**Kick-off memo: bench quadrotor for control teaching**

A group of engineering faculties wants a quadrotor that students can fly by their own control code without it leaving the bench. It is held on a stand and turns freely in yaw, pitch and roll. They will take 60 a year.

**Use**
- Yaw without limit; pitch and roll at least 30° each way. The rotors must be able to hold any tilt in that range.
- Each angle read to 0.05° or finer.
- All three axes coast freely. With power off, the body hangs level within 1°.
- Student code will run away. At the ends of travel the rig takes 15 N m about either tilt axis.
- A 12 mm test finger must not reach a blade. A 50 N push by hand must not bring any cover onto a turning part.
- Dry, heated teaching rooms.

**Room and handling**
- In any pose it stays inside a 700 mm circle and under 750 mm above the bench.
- One person carries it: 5.5 kg at most.

**What it joins**
- Bench plates with four M6 threads on a 165 mm square.
- Four existing two-wire DC amplifiers, up to 24 V and 4 A each, on 4-pin DIN leads.
- An existing acquisition unit that reads quadrature signals and supplies 5 V, on 5-pin DIN leads.

**Money**
- Works cost of about 2,400 euros a rig, and no more than 5,000 euros for all tooling.

**Making**
We have a general machine shop and an assembly room. Outside suppliers offer casting, moulding, printing, sheet metal, spinning, extrusion, gear cutting, routing, welding, heat treatment, plating and circuit boards.

**Design reasoning**

## What the student can do to it

The worst case is a runaway. One rotor at an estimated 3.3 N, on a 197 mm arm, drives the body from stop to stop: 3.3 × 0.197 × 1.31 rad = 0.85 J. The stops, rod, pivots and yaw shaft must carry the brief's 15 N m. But the sleeves, which give about 4° at that load, take up only ½ × 15 × 0.07 = 0.5 J by then. They must be made softer and thicker, or the parts strengthened for the harder blow. A 50 N push gives 50 × 0.197 = 9.9 N m at a rotor's centre and 50 × 0.311 = 15.6 N m at a cage's outer rim; that 4% excess lies within the static margins of the metal parts below, but not yet provably within those of the rod's bond, the rod clamps and the frame.

## Where the three axes meet

| Choice | Taken | Alternative, and why it loses |
|---|---|---|
| Tilt pivot | Small gimbal at the body's centre | Two rings outside the 628 mm sweep, each 20 wide with 5 clearance: 628 + 4 × 25 = 728 mm, over 700 |
| Leads across yaw | Slip ring | A loop winds up under endless yaw |
| Tower | Wide below, 63 mm square on top | A 126 mm square carried to the top is struck by the tilted body |
| Yaw shaft | 10 mm | 8 mm: 15,000 / 50.3 = 298 MPa, above the 240 or so at which 303 yields |
| Frame | Two plates with the motors between | One plate leaves each 61 mm motor unbraced at its lower end |
| Rotor covers | Spun aluminium | Moulding: a tool for a 228 mm pan would use up the tooling money |

The 203 mm propellers get cages 228 mm across. Neighbouring cages clear each other from an arm of 162 mm, and the 700 mm circle allows about 233. I take 197.

The pivot stands 438 mm above the bench. With both tilts at 37.5°, the body leans 51° and its highest edge reaches about 670 mm. The lower ring's inner edge then passes 65 mm from the yaw axis, level with the top plate, whose corners reach 43 mm.

## Yaw: a long shaft on small bearings

A 608 bearing at the foot carries the weight and a 6802 steadies the top, 196 mm higher. The tilt load costs each only 15 / 0.196 = 77 N. In the shaft it gives 15,000 / 98.2 = 153 MPa. The 6802's 15 mm bore leaves 2.5 mm around the shaft for leads, which run in two flutes of a bush.

## Tilt: stops before strength

Pitch turns on two 626 bearings, 70 mm apart. Roll turns on two 6900 bearings, 24 mm apart. A pitch load puts 15 / 0.024 = 625 N on each. At the roll stop, whose buffer overhangs them, the right one sees 582 × 39 / 24 = 946 N, below its static rating of about 1,270 N. A wave washer presses their outer rings against the block's lip. In pitch, a shim keeps the end play under 0.1 mm.

Polyurethane sleeves cushion both stops. In pitch, two pins at 26 mm radius share 15 / 0.026 = 577 N, or 289 N over 8 × 7.5 mm: 4.8 MPa. In roll, one buffer meets a slanted horn over 17.5 mm at a mean radius of 25.8 mm: 582 N, 4.2 MPa. Its M6 shoulder screw sees up to 582 × 11.3 / 10.7 = 615 MPa at the thread root, so it is class 12.9, which yields near 1,080. The load reverses from stop to stop, so its fatigue life, with notch and preload, is still to be worked out; if short, a thicker screw is needed.

The body hangs on a 6 mm rod. Each half takes at most 7.5 N m in bending: 7,500 / 21 = 357 MPa. Annealed 420 yields near that, so the rod is hardened. The rod is bonded over 47.5 mm of the hollow spindle; 15 N m of roll shears the bond at 15,000 / (π × 6 × 47.5 × 3) = 5.6 MPa on average; an adhesive that bears this and the peaks at its ends is still to be chosen. It passes free through the spindle's nose, so its bending does not reach the roll encoder's disc.

## Thrust against a pendulum

Two-wire amplifiers call for brushed motors. At 4 A each gives 4 × 0.0182 = 0.073 N m; its rating is 0.043. Each propeller turns with its motor's shaft, on a turned adapter and without gears. They come in two hands, so that drag torque steers yaw.

The motors hang below the upper plate, which puts the body's mass centre an estimated 8 mm under the pivot. Holding 37.5° takes about 2.9 × 9.81 × 0.008 × 0.61 = 0.14 N m. At an estimated 0.023 N m per volt of difference between opposite rotors, that is 6 V.

## Fingers and blades

Guard slots are 6.4 mm wide, and the two skirts of a cage stand 4.5 mm apart. The upper guard's 13 mm centre hole does admit the test finger, but it meets a smooth screw head 9 mm down. The ribs are only 1.6 mm wide; I estimate that 50 N sinks the guard 3 to 5 mm, against 7.8 mm of room. The lower guard has about 5 mm to the blades; how far 50 N bends its 1 mm sheet is not worked out yet.

## Sixty a year, almost no tooling

| Pieces | Material | Process and what it asks |
|---|---|---|
| Base, middle and top plates | 6061-T6 | Milled, anodised; pocket corners of 7 mm radius |
| Posts, housing, bush, sleeve, collar, propeller adapters | 6061-T6 | Turned; round forms, few cross features |
| Yoke base and cheeks, cross block, encoder mount, rod clamps | 6061-T6 | Milled; bores open to a face |
| Yaw shaft, trunnions | 303 stainless | Turned |
| Roll spindle | 7075-T6, for its walls of 1.5 to 2 mm | Turned, then milled |
| Frame rod | 420 stainless | Turned, flats milled, hardened, ground |
| Frame plate, lower ring | Clear PC | Routed from sheet; filleted inside corners |
| Upper and lower guards | 6061-T6 | Spun soft, solution-treated, aged, slots milled; 1.5 mm inside bend |
| Socket panels | 5052-H32 | Laser-cut flat |
| Connector board | FR4 | Etched, drilled |

Motors, propellers, encoders, slip ring, bearings, buffers, sockets and fasteners are bought.

## Sixteen ways through the shaft

Eight leads feed the motors and four serve each tilt encoder: 16 ways, rated 5 A against 4 A. Above the slip ring they climb the shaft. Tilt is limited, so slack loops cross those joints. Clips take the pull off the plugs, and ties hold twisted pairs to the lower ring. Motor plugs have a 3 mm pitch and signal plugs 2.54, so they cannot be swapped.

## Building and opening it

1. Base, feet, lower posts and board.
2. Tower aside: housing, slip ring, shaft, upper posts, top plate, yaw encoder. Set it on the lower posts.
3. Gimbal aside, with the shim behind the front cheek; clamp it on the shaft.
4. Body aside; lower it onto the rod clamps and screw it down.
5. Propellers, upper guards, leads, then balance washers.

Four screws free an upper guard and open the way to its propeller. With the pitch encoder taken off, the front cheek slips off its dowels, so the shim can be changed.

## Check against the memo

| Target | Verdict |
|---|---|
| Endless yaw, 30° tilt | Met: 37.5° each way |
| Rotors hold any tilt | To be tested; about 6 V |
| 0.05° | Met: 360 / 8,192 = 0.044° |
| Free coasting | To be tested; the bearings are to be ordered with shields, not rubbing seals, as dry rooms allow |
| Level within 1° | To be tested; one washer shifts it 0.6° |
| 15 N m | Not shown: static stresses in the metal hold, but the sleeves take up too little energy, and the stop screw's fatigue and the rod's bond are open; the rod clamps' set screws, 7.5 N m a side, and the PC frame are to be tested |
| 12 mm finger | Met for the blades |
| 50 N push | To be tested |
| 700 mm circle, 750 mm height | Met: 628 and about 670 |
| 5.5 kg | Met: 4.92 kg |
| Bench threads | Met: 6.5 mm holes on 165 |
| Amplifier and acquisition leads | Sockets met: four 4-pin and three 5-pin DIN; protection of the motors against 4 A missed; their maker must say whether these 12 V motors bear 24 V, or the new board must limit it |
| 60 a year, cost, tooling | Not costed; spinning, routing and bar work serve it, with no moulds or dies. Before release, the rig must be priced against 2,400 euros, and spinning chucks and fixtures against 5,000 |

Trade-offs I accept:
- Unbolted, the rig tips at 4.92 × 9.81 × 0.076 = 3.7 N m, about 8 N at the pivot. It must be bolted down to run: full thrust at both stops already pushes 4 × 3.3 × sin 51° = 10 N sideways.
- The foot bearing's press fit, backed by a circlip, keeps the yaw encoder's gap, so that seat needs close limits.

Besides the stop sleeves, there is one thing I do not accept: the motors bear 2.4 A for good but the amplifiers give 4 A. Before release, the board must be laid out anew with an overload cut-out in each motor line that holds at 2.4 A and, at any current from there up to 4 A, opens before the motor overheats, turning or stalled. A common resettable fuse does not serve: one that holds 2.4 A is sure to open only at about twice that, 4.8 A. Still to be worked out are how long the motor bears each current from 2.4 to 4 A, turning and stalled, and a cut-out that trips within those times. The model still shows the old board, without these cut-outs.

design.py (build123d, millimetres) builds the pieces and their assembly, and ends with product, the parts list, where each made piece names the folder of its shop programs. Its other words: bodies: what moves as one, the first standing still; joins: how the copies of a body hold; joints: a tree, each at 0 in the pose drawn; holds_by: the pair that keeps a setting, or hand, or load; stops: copies that meet at the end of a range; cables: drawn only; order: each copy with the way it comes from, and how far; show: about six seconds of the product at work; in_place: wound, tied or threaded where it sits; yearly: how many are made in a year; spec: the ratings, loads, sizes and flows of such a product; drives: what moves each axis; tolerances: datums, sizes and fits that matter, by piece. Part 1 of 3:

FILE: design.py
"""Benchtop quadrotor on a passive yaw, pitch and roll pivot."""

from math import asin, atan, cos, degrees, pi, radians, sin, sqrt, tan

from build123d import *


YAW, PITCH, ROLL = -8, -16.3, 23.8
BLADE_ANGLES = (-3, 101, 17, 18)  # right, back, left, front
TILT = 37.5

# Threads and edges
COARSE = {2.5: 0.45, 3: 0.5, 4: 0.7, 5: 0.8, 6: 1}
CLEAR = {2.5: 2.9, 3: 3.4, 4: 4.5}
SUNK_HEAD = 6.72  # ISO 10642 M3
POST_THREAD, HOUSING_THREAD, CHEEK_THREAD, MOUNT_THREAD, ENCODER_THREAD, CLIP_THREAD = 12, 13, 10, 8, 6.5, 7.5  # depths
LEAD_IN, EDGE = 0.4, 0.5

# Bearings: bore, outside, width
FOOT_BEARING = (8, 22, 7)  # 608
TOP_BEARING = (15, 24, 5)  # 6802
TILT_BEARING = (6, 19, 6)  # 626
ROLL_BEARING = (10, 22, 6)  # 6900
JOURNAL_FIT = 0.01  # g6: a journal slides into its inner ring
LIP = 2  # width of the shoulder behind an outer ring
FOOT_SEAT, TOP_SEAT, CHEEK_SEAT = (bearing[1] - 0.015 for bearing in (FOOT_BEARING, TOP_BEARING, TILT_BEARING))  # N7
FOOT_SEAT_LIMITS = [-0.013, 0.008]  # 22 N7 about the drawn size: the grip of this seat keeps the yaw encoder's gap

# Pedestal
FOOT_W, FOOT_SOLE, FOOT_H, FOOT_PITCH = 20, 14, 10, 149
PLATE_T, BASE_W, BASE_R, BASE_HOLE, BASE_HOLE_PITCH = 6, 175, 4, 6.5, 165  # four M6 bolts hold it to the bench for a run
FOOT_ROWS = BASE_HOLE_PITCH - BASE_HOLE - FOOT_W - 0.5  # front to back the feet stand clear of the bolts
POST_D, LOWER_POST, UPPER_POST, LOWER_PITCH, UPPER_PITCH = 12, 102, 131, 114, 51
POCKET, POCKET_RIB, SIDE_POCKET, POCKET_DEPTH, POCKET_R = 47, 4, (30, 74), 4.5, 7  # under the base
MIDDLE_POCKET, MIDDLE_POCKET_AT = (21, 29), (48.5, 20.5)
CORNER_R, SHAFT_HOLE = 4, 12.5
WIRE_SLOT_W, WIRE_SLOT_L, WIRE_SLOT_Y = 6, 14, 39
BOSS_D, BOSS_H = 32, 4
BASE_TOP = FOOT_H + PLATE_T
MIDDLE_LOW = BASE_TOP + LOWER_POST
MIDDLE_TOP = MIDDLE_LOW + PLATE_T
TOP_LOW = MIDDLE_TOP + UPPER_POST
TOP_TOP = TOP_LOW + PLATE_T
PIVOT_Z = TOP_TOP + 177

# Yaw axis
HOUSING_D, HOUSING_L, HOUSING_PITCH = 44, 68, 25.4
HOUSING_BORE, NUT_ROOM, SEAT_WALL, PILOT_DEPTH = 30, 7, 3, 2
CLIP_GROOVE, CLIP_W, CLIP_T = 23, 1.1, 1  # DIN 472 22 x 1
NUT_SPACER = (11, 8.2, 2)  # outside, bore, length: it sets the nut under the circlip's lugs
SEAT_TOP = NUT_ROOM + FOOT_BEARING[2]
HOUSING_LOW = MIDDLE_LOW + PILOT_DEPTH - HOUSING_L
SHAFT_D = 10
SHAFT_TIP, TIP_L, NUT_THREAD_L, RELIEF_L, RELIEF_D, FINE_PITCH = 12.5, 13, 4.5, 1.5, 6.8, 0.75
SHAFT_LOW = HOUSING_LOW - SHAFT_TIP
SHOULDER = SHAFT_TIP + SEAT_TOP
SLIP_FIT, FLAT = 0.02, 0.5  # play of a sliding seat; depth of a set screw's flat
BUSH_L, BUSH_HUB, GLUE_GAP, FLUTE_R, FLUTE_W, FLUTE_ARC = 10, 11.7, 0.04, 7.9, 4, 80
BUSH_D = TOP_BEARING[0] + 0.01  # k5
LEAD_R, SHAFT_TIE_Z = 6.7, TOP_TOP + 12  # the leads round the shaft, and their tie
SLIP_W, SLIP_DEPTH, SLIP_D, SLIP_L = 46, 34, 40, 47.5
SLIP_COLLAR_D, SLIP_COLLAR_H, SLIP_SCREW_ANGLES = 29, 5.5, (237, 357)
SLIP_LID_SCREWS, SLIP_CORE_D = (39, 27), 23
SPACER_D, STAY_X, STAY_L, TAB_T = 6, 33, 38, 1.5
STAY_PIN, FORK_W, TAB_PLAY = 4, 4.2, 0.5  # the slip ring's forked tab floats on a shoulder screw
SLIP_LOW = MIDDLE_TOP + STAY_L + TAB_PLAY + TAB_T
SLIP_TOP = SLIP_LOW + SLIP_L + SLIP_COLLAR_H

# Kit encoder, 56 mm, with two base screws 32.5 apart
ENCODER_D, ENCODER_H, ENCODER_BORE, ENCODER_PITCH = 56, 15.6, 6, 32.5
LOBE_W, LOBE_L, LOBE_CUT, ENCODER_WALL, ENCODER_BASE_T = 41, 33.2, 7, 1.2, 3
COVER_SCREW, COVER_SEAT, MODULE_SCREW, MODULE_TOP = (23.3, 15.3), 14.5, (28.3, 10.5), 12.5
DISC_D, DISC_Z, COVER_HOLE, HUB_TOP, HUB_SCREW_Z = 50.8, 7, 12, 13, 10.5
HUB_WALL, INSERT_D, PIN_Z, MODULE_END = 2.5, 4.5, 8, 31.5

# Latching plugs in shrouds; those of the motors have a wider pitch, so that they fit no signal header
PIN_PITCH, POWER_PITCH, PIN_W, PIN_L = 2.54, 3, 0.64, 6
PLUG_T, PLUG_L, PLUG_PLAY, SHROUD_H, SHROUD_WALL = 3.4, 14, 0.05, 10, 0.8
LATCH_W, LATCH_T, LATCH_GAP, LATCH_L, BARB, BARB_Z = 3.6, 0.8, 0.7, 13, 0.5, 8.5

# Gimbal, measured from the pivot
CHEEK_W, CHEEK_UP, CHEEK_T, CHEEK_Y = 38, 20, 8, 32
CHEEK_WINDOW, WINDOW_DOWN, LINK_DOWN = (23, 28), 58, 66
YOKE_LOW, YOKE_H, YOKE_SOCKET, YOKE_SET_Z, SHAFT_FLAT_L = 91, 16, 31, 8, 6
JAW_L, JAW_W, JAW_H, SLIT_W, SLIT_DEPTH, PINCH_X, PINCH_DOWN = 28, 20, 18, 1.5, 17, 9.5, 12  # the clamp on the yaw shaft
YOKE_HOLE, YOKE_HOLE_Y = 16, 20.5
CHEEK_SCREWS, CHEEK_PINS = ((-12, 4.5), (12, 11.5)), ((-12, 11.5), (12, 4.5))  # across, above the foot of a cheek
SHAFT_L = PIVOT_Z - YOKE_LOW - JAW_H + YOKE_SOCKET - SHAFT_LOW
BLOCK_LEFT, BLOCK_RIGHT, BLOCK_Y, BLOCK_DOWN, BLOCK_BOSS, BLOCK_SIDE_UP, ARCH_R = 28, 6.5, 31, 33, 30, 8, 6.5
TRUNNION_GRIP, PRESS_FIT, NOSE_D = 12, 0.025, 9
SHIM_BORE, SHIM_T = 6.4, 0.2  # the shim on the front trunnion is chosen at assembly, to leave the pitch axis under 0.1 of end play
FRONT_COLLAR, REAR_COLLAR = CHEEK_Y - BLOCK_Y - SHIM_T, CHEEK_Y - BLOCK_Y
FRONT_JOURNAL, REAR_JOURNAL = SHIM_T + CHEEK_T + HUB_TOP, TILT_BEARING[2] + 1
DOWEL_D, DOWEL_SEAT, DOWEL_SLIP, DOWEL_L, DOWEL_GRIP, DOWEL_HOLE = 3, 2.98, 3.02, 12, 6.5, 7.5  # pressed into the yoke's base, a slip fit in the cheeks
MOUNT_L = 5.5
MOUNT_W, MOUNT_SPIGOT, MOUNT_PITCH = 42, 1, 21
WAVE_W, WAVE_T, WAVE_GAP, WAVE_H, WAVE_PRESS = 2.4, 0.3, 1, 1.5, 0.3  # the wave washer presses the roll bearings' outer rings against the block's lip
LEFT_RACE, RIGHT_RACE = MOUNT_SPIGOT + WAVE_H - BLOCK_LEFT, BLOCK_RIGHT - LIP
SLEEVE_D, SLEEVE_L = ROLL_BEARING[1] - 0.1, RIGHT_RACE - LEFT_RACE - 2 * ROLL_BEARING[2]
COLLAR_D, COLLAR_L, COLLAR_NOSE, RACE_SHOULDER = 16, 6.5, 1, 13
LEFT_SET = LEFT_RACE - COLLAR_NOSE - COLLAR_L / 2

# Stops: polyurethane sleeves of 80 Shore A on steel pins. At 15 N m they bear about 4.5 MPa and give 4 degrees.
STOP_D, STOP_SEAT, STOP_L, STOP_GRIP, PAD_D, PAD_L, ROLL_PAD_L = 8, 7.98, 22, 13.5, 18, 8, 20
PITCH_STOP_R, GROOVE_W, GROOVE_WALL = 26, 20, 5
GROOVE_ARC = 2 * (TILT - degrees(asin((GROOVE_W - PAD_D) / 2 / PITCH_STOP_R)))
ARCH_Y, HORN_TOP, HORN_LOW = BLOCK_Y - STOP_GRIP, 3, 22
FINGER_X, FINGER_SEAT, FINGER_THREAD = 16.5, 14.5, 11  # ISO 7379 8 x 20, M6

# The rod is bonded in a stiff hollow spindle and passes free through its nose, so that its bending does not reach the roll encoder's disc
SPINDLE_HUB_D, SPINDLE_HUB_L, SPINDLE_HUB_W, SPINDLE_HUB_UP, NOSE_BORE, NOSE_L = 32, 14, 18, 8, 7, 23
SPINDLE_LEFT, SPINDLE_RIGHT = -(BLOCK_LEFT + MOUNT_L + HUB_TOP + 0.5), FINGER_X + SPINDLE_HUB_L / 2
ROD_D = 6
BODY_SHIFT = 1  # rod and body lie so far to the right in the spindle, which balances the roll encoder about the pitch axis
CLAMP_X, CLAMP_L, CLAMP_W, CLAMP_H, CLAMP_PITCH = 116, 28, 34, 14, (16, 24)
CLAMP_SEAT, CLAMP_SET_X, CLAMP_FLAT_L, SPINDLE_FLAT_L = 24, (-5, 3), 14, 6  # the rod ends on the floors of the clamps' seats
ROD_L = 2 * (CLAMP_X - CLAMP_L / 2 + CLAMP_SEAT)
ROD_FLATS = [(side * (CLAMP_X + sum(CLAMP_SET_X) / 2), CLAMP_FLAT_L) for side in (-1, 1)]  # middle, length

# Body, measured from the pivot
ARM = 197
FRAME_LOW, FRAME_T, RIM_BORE, BRIDGE_W, BRIDGE_FILLET = 5, 6, 202, 25, 12
SPOKE_W, MOTOR_HUB_D, WINDOW_FILLET = 20, 50, 5
GUARD_D, GUARD_H, GUARD_HOLE, CAGE_CIRCLE, CAGE_SPACER = 228, 11.5, 13, 216, 25
LOWER_GUARD_T, UPPER_GUARD_T = 1, 1.5
GUARD_BEND = 1.5  # inside radius of the spun corner
SLOT_W, RIB_W, SLOT_PITCH, OUTER_SLOT_R = 6.4, 1.6, 8, 98
SLOT_RADII = [OUTER_SLOT_R - k * SLOT_PITCH for k in range(11)]
HUB_SLOTS = ((SLOT_RADII[5], ((-27, 27),)), (SLOT_RADII[6], ((-33.5, -4.5), (4.5, 33.5))), (SLOT_RADII[7], ((-24.5, -12.5), (12.5, 24.5))))
HUB_HOLES = ((26.5, 45), (42, 0), (59, 45))  # radius, first angle of four spare holes
GUARD_LOW = FRAME_LOW + FRAME_T
GUARD_FLOOR = GUARD_LOW + LOWER_GUARD_T
GUARD_TOP = GUARD_FLOOR + CAGE_SPACER + UPPER_GUARD_T
MOTOR_D, MOTOR_L, MOTOR_CAN, MOTOR_CIRCLE, BRUSH_W, BRUSH_H = 40, 61, 47.5, 25.4, 22, 9
MOTOR_BOSS, MOTOR_SHAFT, MOTOR_SHAFT_L, MOTOR_THREAD = 12.7, 4, 11, 6
RING_D, RING_BORE, RING_T, CHORD_X, CHORD_W, RING_WINDOW, RING_FILLET = 430, 356, 5, 146.5, 12.5, 100, 10
RING_TOP = FRAME_LOW - MOTOR_L
CHORD_MID = CHORD_X + CHORD_W / 2
ADAPTER_LOW, ADAPTER_D, ADAPTER_L, ADAPTER_BORE_L, ADAPTER_SET_Z = 8, 12, 11, 9, 5
ADAPTER_FLATS, ADAPTER_FLAT_L, SPIGOT_L, SPIGOT_THREAD = 10, 5, 7.5, 9  # for a 10 mm spanner
PROP_D, PROP_PITCH, PROP_HUB_D, PROP_HUB_H, PROP_BORE = 203, 152, 16, 8, 6.35
SPIGOT_D = PROP_BORE - 0.05
TRIM_D, TRIM_T = 14, 1  # one balance washer under a ring screw tilts the body by 0.6 degrees
TRIM = ((0, 0, 2), (3, 1, 2), (3, 2, 2))  # rotor, ring screw, washers: they offset the leads
BLADE = ((5.5, 8, 3.6), (15, 12, 3.4), (28, 18, 2.8), (45, 23, 2.2), (62, 23, 1.8), (80, 20, 1.4), (94, 15, 1.1), (PROP_D / 2, 9, 0.8))  # radius, chord, thickness
PROP_LOW = ADAPTER_LOW + ADAPTER_L

# Connector board
BOARD_W, BOARD_NOTCH, BOARD_T, BOARD_LIFT = 122, 14, 1.6, 6
BOARD_SCREW = (41.5, 55.5)
BOARD_HOLES = [(sx * BOARD_SCREW[0], sy * BOARD_SCREW[1]) for sx in (-1, 1) for sy in (-1, 1)] + [(BOARD_SCREW[1], sy * BOARD_SCREW[0]) for sy in (-1, 1)]
BOARD_LOW = BASE_TOP + BOARD_LIFT
BOARD_TOP = BOARD_LOW + BOARD_T
PANEL_W, REAR_PANEL_W, PANEL_H, PANEL_T, PANEL_R = 90, 62, 22, 1, 9
SOCKET_PITCH, SOCKET_Z, SOCKET_DEPTH, PANEL_HOLE = 25.4, 10, 8, 14.3
SOCKET_NOSE, SOCKET_GROOVE, SOCKET_PIN_R = 11.8, 13.8, 3.5  # DIN 41524, for a plug shell of 13.2
SOCKET_SCREWS = [(9.3 * sin(radians(a)), SOCKET_Z + 9.3 * cos(radians(a))) for a in (0, 116, 244)]
LEG_GRID, LUG_SETBACK, LUG_HOLE, SOCKET_FOOT = 2.5, 2.5, 1.5, (13, 16.5, 4)  # two earth lugs in front; the body's foot holds the legs down to the board
MOTOR_PINS = ((-108, -2, 5), (-36, -1, 6), (36, 1, 6), (108, 2, 5))  # angle from below; the leg's place across and back, in steps of the grid
ENCODER_PINS = ((-90, -2, 5), (-45, -1, 6), (0, 0, 5), (45, 1, 6), (90, 2, 5))
EARTH_LUGS, TAG_W = [(side * LEG_GRID, LUG_SETBACK) for side in (-1, 1)], 3.2
CONTACT_D, LEG_D, LEAD_HOLE, BOARD_HOLE = 1.5, 0.8, 1.1, 3.2
SOCKET_Y = BOARD_W / 2 - PANEL_T
SOCKET_ROW = (-SOCKET_PITCH, 0, SOCKET_PITCH)
MOTOR_SOCKETS = [Pos(x, -SOCKET_Y) for x in SOCKET_ROW] + [Pos(0, SOCKET_Y) * Rot(0, 0, 180)]
ENCODER_SOCKETS = [Pos(SOCKET_Y, y) * Rot(0, 0, 90) for y in SOCKET_ROW]
HEADER_X, HEADER_H, LAMP, BOARD_SPACER = -39, 2.5, (38.5, 45), 6.35
HEADERS = [(HEADER_X, -22, 8, POWER_PITCH), (HEADER_X, 20, 8, PIN_PITCH), (-55, 26, 5, PIN_PITCH)]  # place, ways, pitch: motors, tilt encoders, yaw encoder
WIRE_D, MOTOR_WIRE_D, TIE_W, TIE_T = 1.3, 1.5, 2.5, 1
LINK_EAR_T, LINK_EAR_Z, LINK_OUT = 2, 3, 3.6  # the motor connector on the rear cheek
MOTOR_CLIP, ENCODER_CLIP, CLIP_STRAP, CLIP_WIDTH, CLIP_REACH, BLOCK_CLIP = 5, 3.2, 0.8, 6, 6.5, (-25.5, -12)  # P-clips that take the pull off the plugs

ON_BASE = (Align.CENTER, Align.CENTER, Align.MIN)
HANGING = (Align.CENTER, Align.CENTER, Align.MAX)


def facing(origin, z_dir, x_dir=None):
    """A place whose z axis points along z_dir."""
    return Location(Plane(origin=origin, z_dir=z_dir, x_dir=x_dir))


def square(pitch, across=None):
    """The four corners of a pattern about the origin."""
    return [(sx * pitch / 2, sy * (across or pitch) / 2) for sx, sy in ((-1, -1), (1, -1), (1, 1), (-1, 1))]


def polar(radius, angle):
    return radius * cos(radians(angle)), radius * sin(radians(angle))


def arc(radius, start, end):
    return Edge.make_three_point_arc(polar(radius, start), polar(radius, (start + end) / 2), polar(radius, end))


def bolt_circle(diameter, count, start=0):
    return [polar(diameter / 2, start + k * 360 / count) for k in range(count)]


def pin_row(ways, pitch=PIN_PITCH):
    return [(k - (ways - 1) / 2) * pitch for k in range(ways)]


def socket_legs(pins):
    return [(across * LEG_GRID, back * LEG_GRID) for _, across, back in pins]


def tapped_hole(size, depth):
    """A blind thread, drilled three pitches deeper."""
    Hole(size / 2, depth)
    Hole((size - COARSE[size]) / 2, depth + 3 * COARSE[size])


def seat(diameter, depth=None):
    """A bore with a lead-in."""
    CounterSinkHole(diameter / 2, diameter / 2 + LEAD_IN, depth, 90)


def sunk_hole():
    CounterSinkHole(CLEAR[3] / 2, SUNK_HEAD / 2, None, 90)


def rim(part, end):
    """The outer edges of the top (-1) or bottom (0) face."""
    return part.faces().filter_by(Plane.XY).sort_by(Axis.Z)[end].outer_wire().edges()


def ring_slots(radius, count, start=0):
    """The ends, in degrees, of the slots in one ring of a guard."""
    gap = degrees(asin((SLOT_W + RIB_W) / 2 / radius))
    return radius, count, ((start + gap, start + 360 / count - gap),)


UPPER_SLOTS = [ring_slots(r, 16) for r in SLOT_RADII[:5]] + [ring_slots(r, 8) for r in SLOT_RADII[5:9]] + [ring_slots(r, 4, 45) for r in SLOT_RADII[9:]]
LOWER_SLOTS = UPPER_SLOTS[:5] + [(radius, 4, spans) for radius, spans in HUB_SLOTS]
LOWER_HOLES = bolt_circle(MOTOR_CIRCLE, 4, 45) + [p for radius, start in HUB_HOLES for p in bolt_circle(2 * radius, 4, start)]
CLAMP_HOLES = [(side * CLAMP_X + x, y) for side in (1, -1) for x, y in square(*CLAMP_PITCH)]
ENCODER_HOLES = [(0, -ENCODER_PITCH / 2), (0, ENCODER_PITCH / 2)]
CHEEK_TAPS = [(x, -down) for down in (0, LINK_DOWN) for _, x in ENCODER_HOLES]  # for the encoder, the harness socket and the clips


# ---------------------------------------------------------------- pedestal
def make_base_plate():
    with BuildPart() as plate:
        with BuildSketch():
            RectangleRounded(BASE_W, BASE_W, BASE_R)
        extrude(amount=PLATE_T)
        chamfer(rim(plate, -1), EDGE)
        with Locations(square(BASE_HOLE_PITCH)):
            Hole(BASE_HOLE / 2)
        with Locations(BOARD_HOLES):
            Hole(3 / 2)  # M3
        with Locations([facing(p, (0, 0, -1)) for p in square(LOWER_PITCH)]):
            sunk_hole()
        with BuildSketch():  # pockets
            with Locations(square(POCKET + POCKET_RIB)):
                RectangleRounded(POCKET, POCKET, POCKET_R)
            with PolarLocations(POCKET + 1.5 * POCKET_RIB + SIDE_POCKET[0] / 2, 4):
                RectangleRounded(*SIDE_POCKET, POCKET_R)
        extrude(amount=POCKET_DEPTH, mode=Mode.SUBTRACT)
    return plate.part


def make_middle_plate():
    with BuildPart() as plate:
        with BuildSketch():
            RectangleRounded(LOWER_PITCH + POST_D, LOWER_PITCH + POST_D, CORNER_R)
            Circle(SHAFT_HOLE / 2, mode=Mode.SUBTRACT)
            with Locations((0, -WIRE_SLOT_Y), (0, WIRE_SLOT_Y)):
                SlotOverall(WIRE_SLOT_L, WIRE_SLOT_W, rotation=90, mode=Mode.SUBTRACT)
        extrude(amount=PLATE_T)
        chamfer(rim(plate, -1), EDGE)
        with Locations([(*p, PLATE_T) for p in square(LOWER_PITCH) + square(HOUSING_PITCH)]):
            sunk_hole()
        with Locations([facing(p, (0, 0, -1)) for p in square(UPPER_PITCH) + [(STAY_X, 0)]]):
            sunk_hole()
        Cylinder(HOUSING_D / 2, PILOT_DEPTH, align=ON_BASE, mode=Mode.SUBTRACT)  # pilot for the housing
        chamfer(plate.edges(Select.LAST).group_by(Axis.Z)[0], LEAD_IN)
        with BuildSketch():  # pockets
            with PolarLocations(0, 4), Locations(both_sides(*MIDDLE_POCKET_AT)):
                RectangleRounded(*MIDDLE_POCKET, POCKET_R)
        extrude(amount=POCKET_DEPTH, mode=Mode.SUBTRACT)
    return plate.part


def make_top_plate():
    with BuildPart() as plate:
        with BuildSketch():
            RectangleRounded(UPPER_PITCH + POST_D, UPPER_PITCH + POST_D, CORNER_R)
        extrude(amount=PLATE_T)
        chamfer(rim(plate, -1), EDGE)
        Cylinder(BOSS_D / 2, BOSS_H, align=HANGING)
        with Locations((0, 0, PLATE_T)):
            seat(TOP_SEAT, TOP_BEARING[2])
            Hole(TOP_BEARING[1] / 2 - LIP)
        with Locations([(*p, PLATE_T) for p in square(UPPER_PITCH)]):
            sunk_hole()
    return plate.part


def post(length):
    with BuildPart() as bar:
        Cylinder(POST_D / 2, length, align=ON_BASE)
        chamfer(bar.edges().filter_by(GeomType.CIRCLE), LEAD_IN)
        with Locations(facing((0, 0, 0), (0, 0, -1)), Pos(0, 0, length)):
            tapped_hole(3, POST_THREAD)
    return bar.part


def make_lower_post():
    return post(LOWER_POST)


def make_upper_post():
    return post(UPPER_POST)


def make_bearing_housing():
    with BuildPart() as housing:
        Cylinder(HOUSING_D / 2 - SLIP_FIT, HOUSING_L, align=ON_BASE)
        chamfer(rim(housing, 0) + rim(housing, -1), LEAD_IN)
        with Locations((0, 0, HOUSING_L)):
            seat(HOUSING_BORE, HOUSING_L - SEAT_TOP - SEAT_WALL)
        with Locations(facing((0, 0, 0), (0, 0, -1))):
            seat(FOOT_SEAT, SEAT_TOP)  # bearing, circlip and the nut's socket spanner go in from below
        with Locations((0, 0, NUT_ROOM)):
            Cylinder(CLIP_GROOVE / 2, CLIP_W, align=HANGING, mode=Mode.SUBTRACT)
        Hole(FOOT_BEARING[1] / 2 - LIP)
        with Locations([(*p, HOUSING_L) for p in square(HOUSING_PITCH)]):
            tapped_hole(3, HOUSING_THREAD)
        with Locations([facing(p, (0, 0, -1)) for p in ENCODER_HOLES]):
            tapped_hole(2.5, ENCODER_THREAD)
    return housing.part


def make_yaw_shaft():
    with BuildPart() as shaft:
        Cylinder((ENCODER_BORE - JOURNAL_FIT) / 2, TIP_L, align=ON_BASE)
        with Locations((0, 0, TIP_L)):
            Cylinder(FOOT_BEARING[0] / 2, NUT_THREAD_L, align=ON_BASE)  # M8 x 0.75
            Cylinder(RELIEF_D / 2, NUT_THREAD_L + RELIEF_L, align=ON_BASE)
        with Locations((0, 0, SHOULDER)):
            Cylinder((FOOT_BEARING[0] - JOURNAL_FIT) / 2, SHOULDER - TIP_L - NUT_THREAD_L - RELIEF_L, align=HANGING)
            Cylinder(SHAFT_D / 2, SHAFT_L - SHOULDER - YOKE_SOCKET - 1, align=ON_BASE)
        with Locations((0, 0, SHAFT_L)):
            Cylinder((SHAFT_D - JOURNAL_FIT) / 2, YOKE_SOCKET + 1, align=HANGING)
        thread_start = shaft.edges().filter_by(GeomType.CIRCLE).filter_by_position(Axis.Z, TIP_L - 0.1, TIP_L + 0.1).sort_by(SortBy.RADIUS)[-1:]
        chamfer(rim(shaft, 0) + rim(shaft, -1) + thread_start, EDGE)
        with Locations((SHAFT_D / 2, 0, SHAFT_L - YOKE_SOCKET + JAW_H + YOKE_SET_Z)):
            Box(2 * FLAT, SHAFT_D, SHAFT_FLAT_L, mode=Mode.SUBTRACT)
    return shaft.part


def make_wire_bush():
    with BuildPart() as bush:
        Cylinder(BUSH_D / 2, TOP_BEARING[2], align=HANGING)
        chamfer(rim(bush, -1), LEAD_IN)
        Cylinder(BUSH_HUB / 2, BUSH_L, align=HANGING)
        seat(SHAFT_D + GLUE_GAP)
        with BuildSketch():
            for middle in (90, 270):
                SlotArc(arc(FLUTE_R, middle - FLUTE_ARC / 2, middle + FLUTE_ARC / 2), FLUTE_W)
        extrude(amount=-TOP_BEARING[2], mode=Mode.SUBTRACT)
    return bush.part


def make_connector_board():
    with BuildPart() as board:
        with BuildSketch() as outline:
            Rectangle(BOARD_W, BOARD_W - 2 * BOARD_NOTCH)
            Rectangle(BOARD_W - 2 * BOARD_NOTCH, BOARD_W)
            fillet(outline.vertices(), 1)
            with Locations(BOARD_HOLES):
                Circle(BOARD_HOLE / 2, mode=Mode.SUBTRACT)
            leads = [place * Pos(leg) for place in MOTOR_SOCKETS for leg in socket_legs(MOTOR_PINS)]
            leads += [place * Pos(leg) for place in ENCODER_SOCKETS for leg in socket_legs(ENCODER_PINS)]
            leads += [Pos(x, y + pin) for x, y, *row in HEADERS for pin in pin_row(*row)]
            leads += [Pos(LAMP[0] + pin, LAMP[1]) for pin in pin_row(2)]
            with Locations(leads):
                Circle(LEAD_HOLE / 2, mode=Mode.SUBTRACT)
            with Locations([place * Pos(lug) for place in MOTOR_SOCKETS + ENCODER_SOCKETS for lug in EARTH_LUGS]):
                Circle(LUG_HOLE / 2, mode=Mode.SUBTRACT)
        extrude(amount=BOARD_T)
    return board.part


def panel(width, row):
    with BuildPart() as sheet:
        with BuildSketch() as outline:
            Rectangle(width, PANEL_H, align=(Align.CENTER, Align.MIN))
            fillet(outline.vertices().group_by(Axis.Y)[-1], PANEL_R)
            with Locations([(x, SOCKET_Z) for x in row]):
                Circle(PANEL_HOLE / 2, mode=Mode.SUBTRACT)
            with Locations([(x, SOCKET_Z - PANEL_HOLE / 2) for x in row]):
                RectangleRounded(TAG_W + 1, 1.6, 0.4, mode=Mode.SUBTRACT)  # notch for the shell contact's tag
            with Locations([(x + dx, y) for x in row for dx, y in SOCKET_SCREWS]):
                Circle(2.4 / 2, mode=Mode.SUBTRACT)
        extrude(amount=PANEL_T)
    return sheet.part


def make_socket_panel():
    return panel(PANEL_W, SOCKET_ROW)


def make_rear_panel():
    return panel(REAR_PANEL_W, [0])


# ---------------------------------------------------------------- gimbal
def make_yoke_base():
    with BuildPart() as block:
        Box(CHEEK_W, 2 * CHEEK_Y, YOKE_H, align=ON_BASE)
        Box(JAW_L, JAW_W, JAW_H, align=HANGING)
        with Locations(facing((0, 0, -JAW_H), (0, 0, -1))):
            seat(SHAFT_D, YOKE_SOCKET)
        with Locations((0, 0, -JAW_H)):
            Box(JAW_L, SLIT_W, SLIT_DEPTH, align=ON_BASE, mode=Mode.SUBTRACT)
        for side, diameter in ((-1, CLEAR[4]), (1, 4)):  # two M4 draw the jaws shut
            with Locations([facing((x, side * JAW_W / 2, -PINCH_DOWN), (0, side, 0)) for x in (-PINCH_X, PINCH_X)]):
                Hole(diameter / 2, JAW_W / 2)
        with Locations(both_sides(0, YOKE_HOLE_Y)):
            Hole(YOKE_HOLE / 2)
        with Locations(facing((CHEEK_W / 2, 0, YOKE_SET_Z), (1, 0, 0))):
            Hole(4 / 2, CHEEK_W / 2)  # M4
        for side in (-1, 1):
            with Locations([facing((-side * x, side * CHEEK_Y, z), (0, side, 0)) for x, z in CHEEK_SCREWS]):
                tapped_hole(4, CHEEK_THREAD)
            with Locations([facing((-side * x, side * CHEEK_Y, z), (0, side, 0)) for x, z in CHEEK_PINS]):
                seat(DOWEL_SEAT, DOWEL_HOLE)
    return block.part


def make_yoke_cheek():
    swing = arc(PITCH_STOP_R, 270 - GROOVE_ARC / 2, 270 + GROOVE_ARC / 2)
    with BuildPart() as cheek:
        with BuildSketch() as outline:
            with Locations((0, CHEEK_UP)):
                Rectangle(CHEEK_W, CHEEK_UP + YOKE_LOW, align=(Align.CENTER, Align.MAX))
            fillet(outline.vertices(), 1)
            SlotArc(swing, GROOVE_W + 2 * GROOVE_WALL)
            fillet(outline.vertices().filter_by(lambda v: abs(abs(v.X) - CHEEK_W / 2) < 0.01 and -WINDOW_DOWN < v.Y < 0), 6)
            SlotArc(swing, GROOVE_W, mode=Mode.SUBTRACT)  # its ends are the pitch stops
            with Locations((0, -WINDOW_DOWN)):
                RectangleRounded(*CHEEK_WINDOW, 6, mode=Mode.SUBTRACT)
        extrude(amount=CHEEK_T)
        with Locations(facing((0, 0, 0), (0, 0, -1))):
            seat(CHEEK_SEAT, TILT_BEARING[2])
            Hole(TILT_BEARING[1] / 2 - LIP)
        with Locations(CHEEK_TAPS):
            Hole(2.5 / 2)  # M2.5
        with Locations([(x, z - YOKE_LOW) for x, z in CHEEK_SCREWS]):
            Hole(CLEAR[4] / 2)
        with Locations([facing((x, z - YOKE_LOW), (0, 0, -1)) for x, z in CHEEK_PINS]):
            seat(DOWEL_SLIP)
    return cheek.part


def make_cross_block():
    half, face_y = BLOCK_BOSS / 2, PAD_D / 2 / cos(radians(TILT))
    with BuildPart() as block:
        with BuildSketch(Plane.YZ) as arch:
            Polygon((half, half), (0, half), (0, -half), (ARCH_Y, -half), (ARCH_Y, -BLOCK_DOWN), (BLOCK_Y, -BLOCK_DOWN), (BLOCK_Y, BLOCK_SIDE_UP), align=None)
            fillet(arch.vertices().group_by(Axis.X)[2].sort_by(Axis.Y)[-1], ARCH_R)
            mirror(about=Plane.YZ)
        extrude(amount=BLOCK_RIGHT, both=True)
        with BuildSketch(Plane.YZ):
            RectangleRounded(BLOCK_BOSS, BLOCK_BOSS, 3)
        extrude(amount=-BLOCK_LEFT)
        with BuildSketch(Plane.YZ):  # two horns: the roll buffer lies flat on their slanted faces
            Polygon((ARCH_Y, -HORN_TOP), (ARCH_Y, (face_y - ARCH_Y) / tan(radians(TILT))), (face_y + HORN_LOW * tan(radians(TILT)), -HORN_LOW), (BLOCK_Y, -HORN_LOW), (BLOCK_Y, -HORN_TOP), align=None)
            mirror(about=Plane.YZ)
        extrude(amount=SPINDLE_RIGHT)
        with Locations(facing((-BLOCK_LEFT, 0, 0), (-1, 0, 0))):
            seat(ROLL_BEARING[1], BLOCK_LEFT + RIGHT_RACE)
            Hole(ROLL_BEARING[1] / 2 - LIP)
        with Locations([facing((-BLOCK_LEFT, y, z), (-1, 0, 0)) for y, z in square(MOUNT_PITCH)]):
            tapped_hole(3, MOUNT_THREAD)
        with Locations(facing((-BLOCK_RIGHT, *BLOCK_CLIP), (-1, 0, 0))):
            tapped_hole(2.5, CLIP_THREAD)
        for side in (-1, 1):
            with Locations(facing((0, side * BLOCK_Y, 0), (0, side, 0))):
                seat(TILT_BEARING[0], BLOCK_Y)
            with Locations(facing((0, side * BLOCK_Y, -PITCH_STOP_R), (0, side, 0))):
                seat(STOP_SEAT, BLOCK_Y)
    return block.part


def trunnion(collar, journal):
    with BuildPart() as pin:
        Cylinder((TILT_BEARING[0] + PRESS_FIT) / 2, TRUNNION_GRIP, align=HANGING)
        Cylinder(NOSE_D / 2, collar, align=ON_BASE)
        Cylinder((TILT_BEARING[0] - JOURNAL_FIT) / 2, collar + journal, align=ON_BASE)
        chamfer(rim(pin, 0) + rim(pin, -1), EDGE)
    return pin.part


def make_front_trunnion():
    return trunnion(FRONT_COLLAR, FRONT_JOURNAL)


def make_rear_trunnion():
    return trunnion(REAR_COLLAR, REAR_JOURNAL)


def make_bearing_sleeve():
    with BuildPart() as sleeve:
        Cylinder(SLEEVE_D / 2, SLEEVE_L, align=ON_BASE)
        chamfer(sleeve.edges().filter_by(GeomType.CIRCLE), LEAD_IN)
        Hole(ROLL_BEARING[1] / 2 - LIP)
    return sleeve.part


def make_encoder_mount():
    with BuildPart() as mount:
        with BuildSketch():
            RectangleRounded(BLOCK_BOSS, MOUNT_W, 6)
        extrude(amount=MOUNT_L)
        Cylinder(SLEEVE_D / 2, MOUNT_SPIGOT, align=HANGING)  # bears on the wave washer
        Hole(ROLL_BEARING[1] / 2 - LIP)
        with Locations([(*p, MOUNT_L) for p in square(MOUNT_PITCH)]):
            sunk_hole()
        with Locations(ENCODER_HOLES):
            Hole(2.5 / 2)  # M2.5
    return mount.part


def make_rod_collar():
    with BuildPart() as collar:
        Cylinder(RACE_SHOULDER / 2, COLLAR_NOSE, align=ON_BASE)
        with Locations((0, 0, COLLAR_NOSE)):
            Cylinder(COLLAR_D / 2, COLLAR_L, align=ON_BASE)
        chamfer(rim(collar, -1), LEAD_IN)
        with Locations((0, 0, COLLAR_NOSE + COLLAR_L)):
            seat(ROLL_BEARING[0])
        with Locations(facing((COLLAR_D / 2, 0, COLLAR_NOSE + COLLAR_L / 2), (1, 0, 0))):
            Hole(3 / 2, COLLAR_D / 2)  # M3
    return collar.part


def make_roll_spindle():
    with BuildPart() as spindle:
        with Locations((0, 0, SPINDLE_LEFT)):
            Cylinder((ROLL_BEARING[0] - JOURNAL_FIT) / 2, RIGHT_RACE - SPINDLE_LEFT, align=ON_BASE)
        chamfer(rim(spindle, 0), LEAD_IN)
        with Locations((0, 0, RIGHT_RACE)):
            Cylinder(RACE_SHOULDER / 2, FINGER_X - RIGHT_RACE, align=ON_BASE)
        with BuildSketch(Plane.XY.offset(SPINDLE_RIGHT)):
            with Locations((FINGER_SEAT, 0)):
                Rectangle(FINGER_SEAT + SPINDLE_HUB_UP, SPINDLE_HUB_W, align=(Align.MAX, Align.CENTER))
            Circle(SPINDLE_HUB_D / 2, mode=Mode.INTERSECT)
        extrude(amount=-SPINDLE_HUB_L)
        with Locations((0, 0, SPINDLE_RIGHT)):
            seat(ROD_D)
        with Locations(facing((0, 0, SPINDLE_LEFT), (0, 0, -1))):
            Hole(NOSE_BORE / 2, NOSE_L)
        with Locations(facing((FINGER_SEAT, 0, FINGER_X), (1, 0, 0))):
            Hole(6 / 2, FINGER_SEAT)  # M6, for the buffer's shoulder screw
        with Locations(facing((0, SPINDLE_HUB_W / 2, FINGER_X), (0, 1, 0))):
            Hole(6 / 2, SPINDLE_HUB_W / 2)  # M6, for the set screw on the rod's flat
    return spindle.part


def make_frame_rod():
    with BuildPart() as rod:
        Cylinder((ROD_D - SLIP_FIT) / 2, ROD_L)
        chamfer(rod.edges().filter_by(GeomType.CIRCLE), EDGE)
        for middle, length in ROD_FLATS:
            with Locations((ROD_D / 2, 0, middle)):
                Box(2 * FLAT, ROD_D, length, mode=Mode.SUBTRACT)
        with Locations((0, ROD_D / 2, FINGER_X - BODY_SHIFT)):
            Box(ROD_D, 2 * FLAT, SPINDLE_FLAT_L, mode=Mode.SUBTRACT)  # at the side, where bending strains the rod least
    return rod.part


def make_rod_clamp():
    with BuildPart() as clamp:
        with BuildSketch(Plane.XY.offset(FRAME_LOW)):
            RectangleRounded(CLAMP_L, CLAMP_W, 2)
        extrude(amount=-CLAMP_H)
        with Locations(facing((-CLAMP_L / 2, 0, 0), (-1, 0, 0))):
            seat(ROD_D, CLAMP_SEAT)
        with Locations(square(*CLAMP_PITCH)):
            Hole(3 / 2)  # M3
        with Locations([facing((x, 0, FRAME_LOW - CLAMP_H), (0, 0, -1)) for x in CLAMP_SET_X]):
            Hole(5 / 2, CLAMP_H - FRAME_LOW)  # M5
    return clamp.part


# ---------------------------------------------------------------- body
def rotor_holes(diameter, count, start=0):
    return [(x + dx, y + dy) for x, y in bolt_circle(2 * ARM, 4) for dx, dy in bolt_circle(diameter, count, start)]


def make_frame_plate():
    with BuildPart() as plate:
        with BuildSketch() as outline:
            with PolarLocations(ARM, 4):
                Circle(GUARD_D / 2)
            with PolarLocations(ARM / sqrt(2) - BRIDGE_W / 2, 4, 45):
                Rectangle(BRIDGE_W, ARM / 2)
            fillet(outline.vertices().filter_by(lambda v: abs(v.X) > 1 and abs(v.Y) > 1 and max(abs(v.X), abs(v.Y)) < ARM - 1), BRIDGE_FILLET)
        extrude(amount=FRAME_T)
        with BuildSketch() as windows:
            Circle(RIM_BORE / 2)
            Rectangle(GUARD_D, SPOKE_W, mode=Mode.SUBTRACT)
            Circle(MOTOR_HUB_D / 2, mode=Mode.SUBTRACT)
            with Locations((CLAMP_X - ARM + CLAMP_L / 2, 0)):
                Rectangle(2 * CLAMP_L, CLAMP_W + 4, align=(Align.MAX, Align.CENTER), mode=Mode.SUBTRACT)  # seat of the rod clamp
            fillet(windows.vertices(), WINDOW_FILLET - 1)
        window = extrude(amount=FRAME_T, mode=Mode.PRIVATE)
        with PolarLocations(ARM, 4):
            add(window, mode=Mode.SUBTRACT)
            Hole(GUARD_HOLE / 2)
        with Locations(rotor_holes(MOTOR_CIRCLE, 4, 45) + rotor_holes(CAGE_CIRCLE, 4) + CLAMP_HOLES):
            Hole(CLEAR[3] / 2)
    return plate.part


def make_lower_ring():
    with BuildPart() as ring:
        Cylinder(RING_D / 2, RING_T, align=ON_BASE)
        with BuildSketch() as opening:
            Circle(RING_BORE / 2)
            Rectangle(2 * CHORD_X, 2 * CHORD_X, mode=Mode.INTERSECT)
            fillet(opening.vertices(), RING_FILLET)
        extrude(amount=RING_T, mode=Mode.SUBTRACT)
        with BuildSketch() as windows:
            with PolarLocations(CHORD_X + CHORD_W, 4):
                Rectangle(RING_WINDOW, RING_WINDOW, align=(Align.MIN, Align.CENTER))
            Circle(RING_BORE / 2, mode=Mode.INTERSECT)
            fillet(windows.vertices().filter_by(lambda v: abs(v.X) > 1 and abs(v.Y) > 1), WINDOW_FILLET)
        extrude(amount=RING_T, mode=Mode.SUBTRACT)
        with Locations(rotor_holes(MOTOR_CIRCLE, 4, 45)):
            Hole(CLEAR[3] / 2)
    return ring.part


def guard(thickness, slots, holes):
    with BuildPart() as pan:
        with BuildSketch(Plane.XZ) as section:
            outer, inner = GUARD_D / 2, GUARD_D / 2 - thickness
            Polygon((GUARD_HOLE / 2, 0), (outer, 0), (outer, GUARD_H), (inner, GUARD_H), (inner, thickness), (GUARD_HOLE / 2, thickness), align=None)
            fillet(section.vertices().group_by(Axis.X)[-1].sort_by(Axis.Y)[0], GUARD_BEND + thickness)
            fillet(section.vertices().filter_by_position(Axis.X, inner - 0.01, inner + 0.01).sort_by(Axis.Y)[0], GUARD_BEND)
        revolve(axis=Axis.Z)
        with BuildSketch():
            for radius, count, spans in slots:
                with PolarLocations(0, count):
                    for start, end in spans:
                        SlotArc(arc(radius, start, end), SLOT_W)
            with Locations(bolt_circle(CAGE_CIRCLE, 8) + holes):
                Circle(CLEAR[3] / 2)
        extrude(amount=thickness, mode=Mode.SUBTRACT)
    return pan.part


def make_upper_guard():
    return guard(UPPER_GUARD_T, UPPER_SLOTS, [])


def make_lower_guard():
    return guard(LOWER_GUARD_T, LOWER_SLOTS, LOWER_HOLES)


def make_propeller_adapter():
    with BuildPart() as adapter:
        Cylinder(ADAPTER_D / 2, ADAPTER_L, align=ON_BASE)
        Cylinder(SPIGOT_D / 2, ADAPTER_L + SPIGOT_L, align=ON_BASE)
        chamfer(rim(adapter, 0) + rim(adapter, -1), LEAD_IN)
        with Locations([(*p, ADAPTER_L) for p in both_sides(0, ADAPTER_D / 2)]):
            Box(ADAPTER_D, ADAPTER_D - ADAPTER_FLATS, ADAPTER_FLAT_L, align=HANGING, mode=Mode.SUBTRACT)
        with Locations(facing((0, 0, 0), (0, 0, -1))):
            seat(MOTOR_SHAFT, ADAPTER_BORE_L)
        with Locations((0, 0, ADAPTER_L + SPIGOT_L)):
            tapped_hole(4, SPIGOT_THREAD)
        with Locations(facing((0, 0, ADAPTER_SET_Z), (1, 0, 0))):
            Hole(3 / 2)  # M3, both sides
    return adapter.part


# ---------------------------------------------------------------- bought units
def make_propeller(hand):
    """8 x 6 inch; hand 1 lifts when it turns anticlockwise, seen from above."""
    with BuildPart() as propeller:
        for radius, chord, thickness in BLADE:
            twist = min(degrees(atan(PROP_PITCH / (2 * pi * radius))), 45)
            with BuildSketch(Plane((radius, 0, PROP_HUB_H / 2), (0, *polar(1, hand * twist)), (1, 0, 0))):
                with BuildLine():
                    ThreePointArc((-chord / 2, 0), (0, 0.8 * thickness), (chord / 2, 0))
                    ThreePointArc((chord / 2, 0), (0, -0.2 * thickness), (-chord / 2, 0))
                make_face()
        blade = loft(mode=Mode.PRIVATE)
        Cylinder(PROP_HUB_D / 2, PROP_HUB_H, align=ON_BASE)
        with PolarLocations(0, 2):
            add(blade)
        Hole(PROP_BORE / 2)
    return propeller.part


def make_motor_case():
    with BuildPart() as case:
        Cylinder(MOTOR_D / 2, MOTOR_CAN, align=HANGING)
        chamfer(rim(case, -1), EDGE)
        Cylinder(MOTOR_BOSS / 2, 2, align=ON_BASE)
        with Locations((0, 0, -MOTOR_THREAD - 1)):
            Cylinder(MOTOR_D / 2 - 1.5, MOTOR_CAN, align=HANGING, mode=Mode.SUBTRACT)
        with BuildSketch(Plane.XY.offset(-10)):  # two ferrite arcs
            Circle(MOTOR_D / 2 - 1)
            Circle(14.5, mode=Mode.SUBTRACT)
            Rectangle(MOTOR_D, 10, mode=Mode.SUBTRACT)
        extrude(amount=-32)
        Hole(MOTOR_SHAFT / 2 + 0.02)
        with Locations(bolt_circle(MOTOR_CIRCLE, 4, 45)):
            Hole(3 / 2, MOTOR_THREAD)
    return case.part


def make_motor_end_bell():
    with BuildPart() as bell:
        with Locations((0, 0, -MOTOR_CAN)):
            Cylinder(MOTOR_D / 2, MOTOR_L - MOTOR_CAN, align=HANGING)
            chamfer(rim(bell, 0), EDGE)
            Hole(MOTOR_D / 2 - 1.5, 6)
            Hole(MOTOR_SHAFT / 2 + 0.02)
        with Locations((-12, 0, -MOTOR_CAN)):
            Box(MOTOR_D, BRUSH_W, BRUSH_H, align=(Align.MAX, Align.CENTER, Align.MAX), mode=Mode.SUBTRACT)
        with Locations([(*p, -MOTOR_L) for p in bolt_circle(MOTOR_CIRCLE, 4, 45)]):
            Hole(3 / 2, MOTOR_THREAD)
    return bell.part


def make_motor_brush_block():
    with BuildPart() as block:
        with BuildSketch(Plane.XY.offset(-MOTOR_CAN)):
            Circle(MOTOR_D / 2)
            with Locations((-12, 0)):
                Rectangle(MOTOR_D, BRUSH_W, align=(Align.MAX, Align.CENTER), mode=Mode.INTERSECT)
        extrude(amount=-BRUSH_H)
        with BuildSketch(Plane.XY.offset(-MOTOR_CAN - 1)):  # two brushes beside the commutator
            with Locations((-5, -7), (-5, 7)):
                Rectangle(15, 4)
        extrude(amount=-4)
    return block.part


def make_motor_armature():
    with BuildPart() as armature:
        with Locations((0, 0, MOTOR_SHAFT_L)):
            Cylinder(MOTOR_SHAFT / 2, MOTOR_SHAFT_L + MOTOR_L - 1, align=HANGING)
        chamfer(rim(armature, -1), LEAD_IN)
        with BuildSketch(Plane.XY.offset(-12)):  # lamination stack of seven slots
            Circle(14)
            with PolarLocations(14, 7):
                Rectangle(5, 2, mode=Mode.SUBTRACT)
        extrude(amount=-28)
        with Locations((0, 0, -7.2)):
            Cylinder(11, 38, align=HANGING)  # winding
            Cylinder(4.9, 46.1, align=HANGING)  # commutator
        with Locations((MOTOR_SHAFT / 2, 0, MOTOR_SHAFT_L)):
            Box(2 * FLAT, MOTOR_SHAFT, 7, align=HANGING, mode=Mode.SUBTRACT)
    return armature.part

def make_slip_ring_stator():
    with BuildPart() as stator:
        with BuildSketch():
            RectangleRounded(SLIP_W, SLIP_DEPTH, 2)
            Circle(SLIP_D / 2)
        extrude(amount=SLIP_L)
        chamfer(rim(stator, -1), EDGE)
        with Locations([(*p, SLIP_L) for p in square(*SLIP_LID_SCREWS)]):  # the lid's four sunk screws
            Hole(2.3, 1.2)
            Cylinder(1.9, 1.2, align=HANGING)
            Box(2.4, 0.6, 0.7, align=HANGING, mode=Mode.SUBTRACT)
            Box(0.6, 2.4, 0.7, align=HANGING, mode=Mode.SUBTRACT)
        Cylinder(11, 4, align=HANGING)
        with BuildSketch():
            with Locations((STAY_X + STAY_PIN / 2, 0)):
                Rectangle(20, FORK_W + 5, align=(Align.MAX, Align.CENTER))
                SlotCenterToCenter(6, FORK_W, mode=Mode.SUBTRACT)
        extrude(amount=-TAB_T)
        Hole(8.05)
        with Locations((0, 0, 3)):
            Cylinder(12.1, SLIP_L - 6, align=ON_BASE, mode=Mode.SUBTRACT)  # room for the rings
    return stator.part


def make_slip_ring_rotor():
    with BuildPart() as rotor:
        with Locations((0, 0, -4)):
            Cylinder(8, SLIP_L + 5, align=ON_BASE)
        with Locations([(0, 0, 3.1 + k * 2.65) for k in range(16)]):
            Cylinder(12, 1.55, align=ON_BASE)  # sixteen rings
        with Locations((0, 0, SLIP_L + SLIP_COLLAR_H)):
            Cylinder(SLIP_COLLAR_D / 2, SLIP_COLLAR_H - 0.5, align=HANGING)
            Hole(SLIP_CORE_D / 2, 0.6)
            Cylinder(SLIP_CORE_D / 2 - 1, 0.6, align=HANGING)  # the core, in its collar
            seat(SHAFT_D + GLUE_GAP)
        with Locations([facing((*polar(SLIP_COLLAR_D / 2, a), SLIP_L + 3), (*polar(1, a), 0)) for a in SLIP_SCREW_ANGLES]):
            Hole(3 / 2, SLIP_COLLAR_D / 2)
    return rotor.part


def encoder_outline(inset):
    with BuildSketch() as outline:
        Circle(ENCODER_D / 2 - inset)
        Rectangle(LOBE_L - inset, LOBE_W - 2 * inset, align=(Align.MIN, Align.CENTER))
        chamfer(outline.vertices().group_by(Axis.X)[-1], LOBE_CUT - 0.6 * inset)
    return outline.sketch


def both_sides(x, y):
    return [(x, -y), (x, y)]


def make_encoder_base():
    with BuildPart() as base:
        extrude(encoder_outline(ENCODER_WALL + 0.1), ENCODER_BASE_T)
        Hole(11.1 / 2 + 0.2)
        with Locations(ENCODER_HOLES + both_sides(0, 9.5) + both_sides(0, 23)):
            Hole(CLEAR[2.5] / 2)
        with Locations(both_sides(*COVER_SCREW) + both_sides(*MODULE_SCREW)):
            Hole(INSERT_D / 2)
    return base.part


def make_encoder_inserts():
    with BuildPart() as inserts:
        with Locations(both_sides(*COVER_SCREW) + both_sides(*MODULE_SCREW)):
            Cylinder((INSERT_D + PRESS_FIT) / 2, ENCODER_BASE_T, align=ON_BASE)
            Hole(2.5 / 2)
    return inserts.part


def make_encoder_disc(bore):
    hub = bore / 2 + HUB_WALL
    with BuildPart() as disc:
        with Locations((0, 0, HUB_TOP)):
            Cylinder(hub, HUB_TOP - ENCODER_BASE_T - 0.5, align=HANGING)
        chamfer(rim(disc, -1), 1)
        with Locations((0, 0, DISC_Z)):
            Cylinder(10, 1, align=HANGING)
            Cylinder(DISC_D / 2, 0.3, align=ON_BASE)
        Hole(bore / 2)
        with Locations(facing((-hub, 0, HUB_SCREW_Z), (-1, 0, 0))):
            Hole(3 / 2, hub)
    return disc.part


def make_encoder_module():
    socket = shroud(5, PIN_PITCH)
    with BuildPart() as module:
        with BuildSketch(Plane.XY.offset(ENCODER_BASE_T)):
            with Locations((MODULE_END, 0)):
                Rectangle(12.5, 16, align=(Align.MAX, Align.CENTER))
            with Locations((MODULE_SCREW[0], 0)):
                SlotCenterToCenter(2 * MODULE_SCREW[1], 5, rotation=90)
        extrude(amount=MODULE_TOP - ENCODER_BASE_T)
        with Locations((0, 0, DISC_Z + 0.15)):
            Cylinder(DISC_D / 2 + 0.4, 1.6, mode=Mode.SUBTRACT)
        with Locations(both_sides(*MODULE_SCREW)):
            Hole(CLEAR[2.5] / 2)
        with Locations(facing((MODULE_END, 0, PIN_Z), (1, 0, 0), (0, 0, 1))):
            add(socket)
    return module.part


def make_encoder_cover():
    with BuildPart() as cover:
        extrude(Pos(0, 0, ENCODER_H) * encoder_outline(0), 1.5 - ENCODER_H)
        chamfer(rim(cover, -1), EDGE)
        with Locations([(*p, ENCODER_H) for p in both_sides(*MODULE_SCREW)]):
            Cylinder(3.6, 1, align=ON_BASE)
        extrude(encoder_outline(ENCODER_WALL), ENCODER_H - ENCODER_WALL, mode=Mode.SUBTRACT)
        with Locations([(*p, ENCODER_H) for p in both_sides(*COVER_SCREW)]):
            Cylinder(2.2, ENCODER_H - ENCODER_BASE_T, align=HANGING)
            Cylinder(3.2, 2.5, align=HANGING)
            CounterBoreHole(CLEAR[2.5] / 2, 2.65, ENCODER_H - COVER_SEAT)
        with Locations([(*p, MODULE_TOP) for p in both_sides(*MODULE_SCREW)]):
            Cylinder(2.7, 3, align=ON_BASE, mode=Mode.SUBTRACT)
        with Locations((LOBE_L, 0, 0)):
            Box(5, 16.5, MODULE_TOP, align=ON_BASE, mode=Mode.SUBTRACT)
        Hole(COVER_HOLE / 2)
    return cover.part


def plug_width(ways, pitch):
    return ways * pitch + 0.5


def make_plug(ways, pitch):
    """A crimp housing; its latch, on +x, also keys it."""
    side, back, out = PLUG_T / 2, PLUG_T / 2 + LATCH_GAP, PLUG_T / 2 + LATCH_GAP + LATCH_T
    with BuildPart() as plug:
        Box(PLUG_T, plug_width(ways, pitch), PLUG_L, align=ON_BASE)
        with BuildSketch(Plane.XZ):
            Polygon((side, 0), (back, 0), (out, 1), (out, BARB_Z - 2), (out + BARB, BARB_Z - 0.5), (out + BARB, BARB_Z), (out, BARB_Z), (out, LATCH_L), (back, LATCH_L), (back, 2), (side, 2), align=None)
        extrude(amount=LATCH_W / 2, both=True)
        with Locations([(0, y) for y in pin_row(ways, pitch)]):
            Box(PIN_W - PRESS_FIT, PIN_W - PRESS_FIT, PIN_L + 2, align=ON_BASE, mode=Mode.SUBTRACT)
    return plug.part


def shroud(ways, pitch, floor=1):
    """Pins in a wall that takes the plug one way round only, with a window for the latch; the plug stops on z = 0."""
    with BuildPart() as socket:
        for wall, depth, mode in ((PLUG_PLAY + SHROUD_WALL, floor, Mode.ADD), (PLUG_PLAY, 0, Mode.SUBTRACT)):
            with BuildSketch(Plane.XY.offset(SHROUD_H)):
                Rectangle(PLUG_T + 2 * wall, plug_width(ways, pitch) + 2 * wall)
                Rectangle(PLUG_T / 2 + LATCH_GAP + LATCH_T + wall, LATCH_W + 2 * wall, align=(Align.MIN, Align.CENTER))
            extrude(amount=-SHROUD_H - depth, mode=mode)
        with Locations((0, 0, BARB_Z + PLUG_PLAY)):
            Box(2 * PLUG_T, LATCH_W + 2 * PLUG_PLAY, 2.3, align=(Align.MIN, Align.CENTER, Align.MAX), mode=Mode.SUBTRACT)
        with Locations([(0, y) for y in pin_row(ways, pitch)]):
            Box(PIN_W, PIN_W, PIN_L, align=ON_BASE)
    return socket.part


def make_header(ways, pitch):
    socket = shroud(ways, pitch, HEADER_H)
    with BuildPart() as header:
        with Locations((0, 0, HEADER_H)):
            add(socket)
        with Locations([(0, y) for y in pin_row(ways, pitch)]):
            Box(PIN_W, PIN_W, 3, align=HANGING)
    return header.part


def make_link_socket():
    body = shroud(8, POWER_PITCH, HEADER_H)
    with BuildPart() as socket:
        with BuildSketch(Plane.YZ.offset(-LINK_OUT)):
            with Locations((0, LINK_EAR_Z)):
                SlotCenterToCenter(ENCODER_PITCH, 2 * LINK_EAR_Z)
                with GridLocations(ENCODER_PITCH, 0, 2, 1):
                    Circle(CLEAR[2.5] / 2, mode=Mode.SUBTRACT)
        extrude(amount=LINK_EAR_T)
        with Locations((0, 0, HEADER_H)):
            Box(PLUG_T + 2 * PLUG_PLAY, plug_width(8, POWER_PITCH) + 2 * PLUG_PLAY, SHROUD_H, align=ON_BASE, mode=Mode.SUBTRACT)
            add(body)
    return socket.part


def shell_contact():
    """The spring that bears on a plug's shell, with its tag in front and two lugs through the board."""
    low = SOCKET_Z - PANEL_HOLE / 2 - 0.4
    with BuildPart() as contact:
        with Locations((0, -PANEL_T, low)):
            Box(TAG_W, SOCKET_DEPTH - 2, 1.1, align=(Align.CENTER, Align.MIN, Align.MIN))
        with Locations((0, LUG_SETBACK, low)):
            Box(2 * LEG_GRID, 0.5, 1.5, align=HANGING)
        with Locations([(*lug, low) for lug in EARTH_LUGS]):
            Box(1.2, 0.5, low + 2.5, align=HANGING)
    return contact.part


def make_din_socket(pins):
    """A right-angle DIN 41524 socket; its mouth faces -y."""
    earth = shell_contact()
    with BuildPart() as socket:
        Box(*SOCKET_FOOT, align=(Align.CENTER, Align.MIN, Align.MIN))
        with BuildSketch(Plane.XZ):
            Rectangle(17, SOCKET_Z, align=(Align.CENTER, Align.MIN))
            with Locations((0, SOCKET_Z)):
                Circle(8.4)
            with Locations(SOCKET_SCREWS):
                Circle(2.3)
        extrude(amount=-SOCKET_DEPTH)
        with BuildSketch(Plane.XZ):
            with Locations((0, SOCKET_Z)):
                Circle(SOCKET_NOSE / 2)
        extrude(amount=PANEL_T + 0.3)
        with BuildSketch(Plane.XZ.offset(PANEL_T + 0.3)):  # groove and key way for the plug's shell
            with Locations((0, SOCKET_Z)):
                Circle(SOCKET_GROOVE / 2)
                Circle(SOCKET_NOSE / 2, mode=Mode.SUBTRACT)
            with Locations((0, SOCKET_Z + SOCKET_NOSE / 2)):
                Rectangle(2.4, 1.8)
        extrude(amount=-SOCKET_DEPTH, mode=Mode.SUBTRACT)
        with Locations([facing((x, 0, z), (0, -1, 0)) for x, z in SOCKET_SCREWS]):
            Hole(1.7 / 2)
        with Locations([facing((x, 0, z + SOCKET_Z), (0, -1, 0)) for x, z in (polar(SOCKET_PIN_R, a - 90) for a, *_ in pins)]):
            Hole(CONTACT_D / 2)
        with Locations(socket_legs(pins)):
            Hole(LEG_D / 2)
        add(earth, mode=Mode.SUBTRACT)
    return socket.part


def make_din_contacts(pins):
    earth = shell_contact()
    with BuildPart() as contacts:
        for (angle, *_), (across, setback) in zip(pins, socket_legs(pins)):
            x, z = polar(SOCKET_PIN_R, angle - 90)
            with Locations(facing((x, 0, z + SOCKET_Z), (0, 1, 0))):
                Cylinder((CONTACT_D + PRESS_FIT) / 2, setback + 0.7, align=ON_BASE)
            with Locations(((x + across) / 2, setback, z + SOCKET_Z)):
                Box(abs(across - x) + 1, 1, 0.5)
            with Locations((across, setback, z + SOCKET_Z)):
                Cylinder(LEG_D / 2, z + SOCKET_Z + 3, align=HANGING)
        add(earth)
    return contacts.part


def make_lamp():
    with BuildPart() as lamp:
        Cylinder(2.5, 8.6, align=ON_BASE)
        fillet(rim(lamp, -1), 2.35)
        Cylinder(2.9, 1, align=ON_BASE)
        with Locations([(x, 0) for x in pin_row(2)]):
            Box(0.5, 0.5, 4, align=HANGING)
    return lamp.part


def make_foot():
    with BuildPart() as foot:
        with BuildSketch():
            RectangleRounded(FOOT_SOLE, FOOT_SOLE, 1)
        with BuildSketch(Plane.XY.offset(FOOT_H)):
            RectangleRounded(FOOT_W, FOOT_W, 1)
        loft()
    return foot.part


def make_cable_tie():
    with BuildPart() as tie:
        with BuildSketch(Plane.XZ):
            with Locations((0, (3.6 - RING_T) / 2)):
                RectangleRounded(CHORD_W + 2 * TIE_T, RING_T + 3.6 + 2 * TIE_T, TIE_T)
                Rectangle(CHORD_W, RING_T + 3.6, mode=Mode.SUBTRACT)
        extrude(amount=TIE_W / 2, both=True)
        with Locations((-CHORD_W / 2, 0, -RING_T)):
            Box(3.5, 4, 4.5, align=(Align.MAX, Align.CENTER, Align.CENTER))
    return tie.part


def make_shaft_tie():
    with BuildPart() as tie:
        with BuildSketch() as band:
            Circle(LEAD_R + WIRE_D / 2 + TIE_T)
            Rectangle(SHAFT_D + 2 * TIE_T, 2 * SHAFT_D, mode=Mode.INTERSECT)
            offset(band.sketch, -TIE_T, mode=Mode.SUBTRACT)
        extrude(amount=TIE_W / 2, both=True)
        with Locations((SHAFT_D / 2, 0)):
            Box(3.5, 4.5, 4, align=(Align.MIN, Align.CENTER, Align.CENTER))
    return tie.part
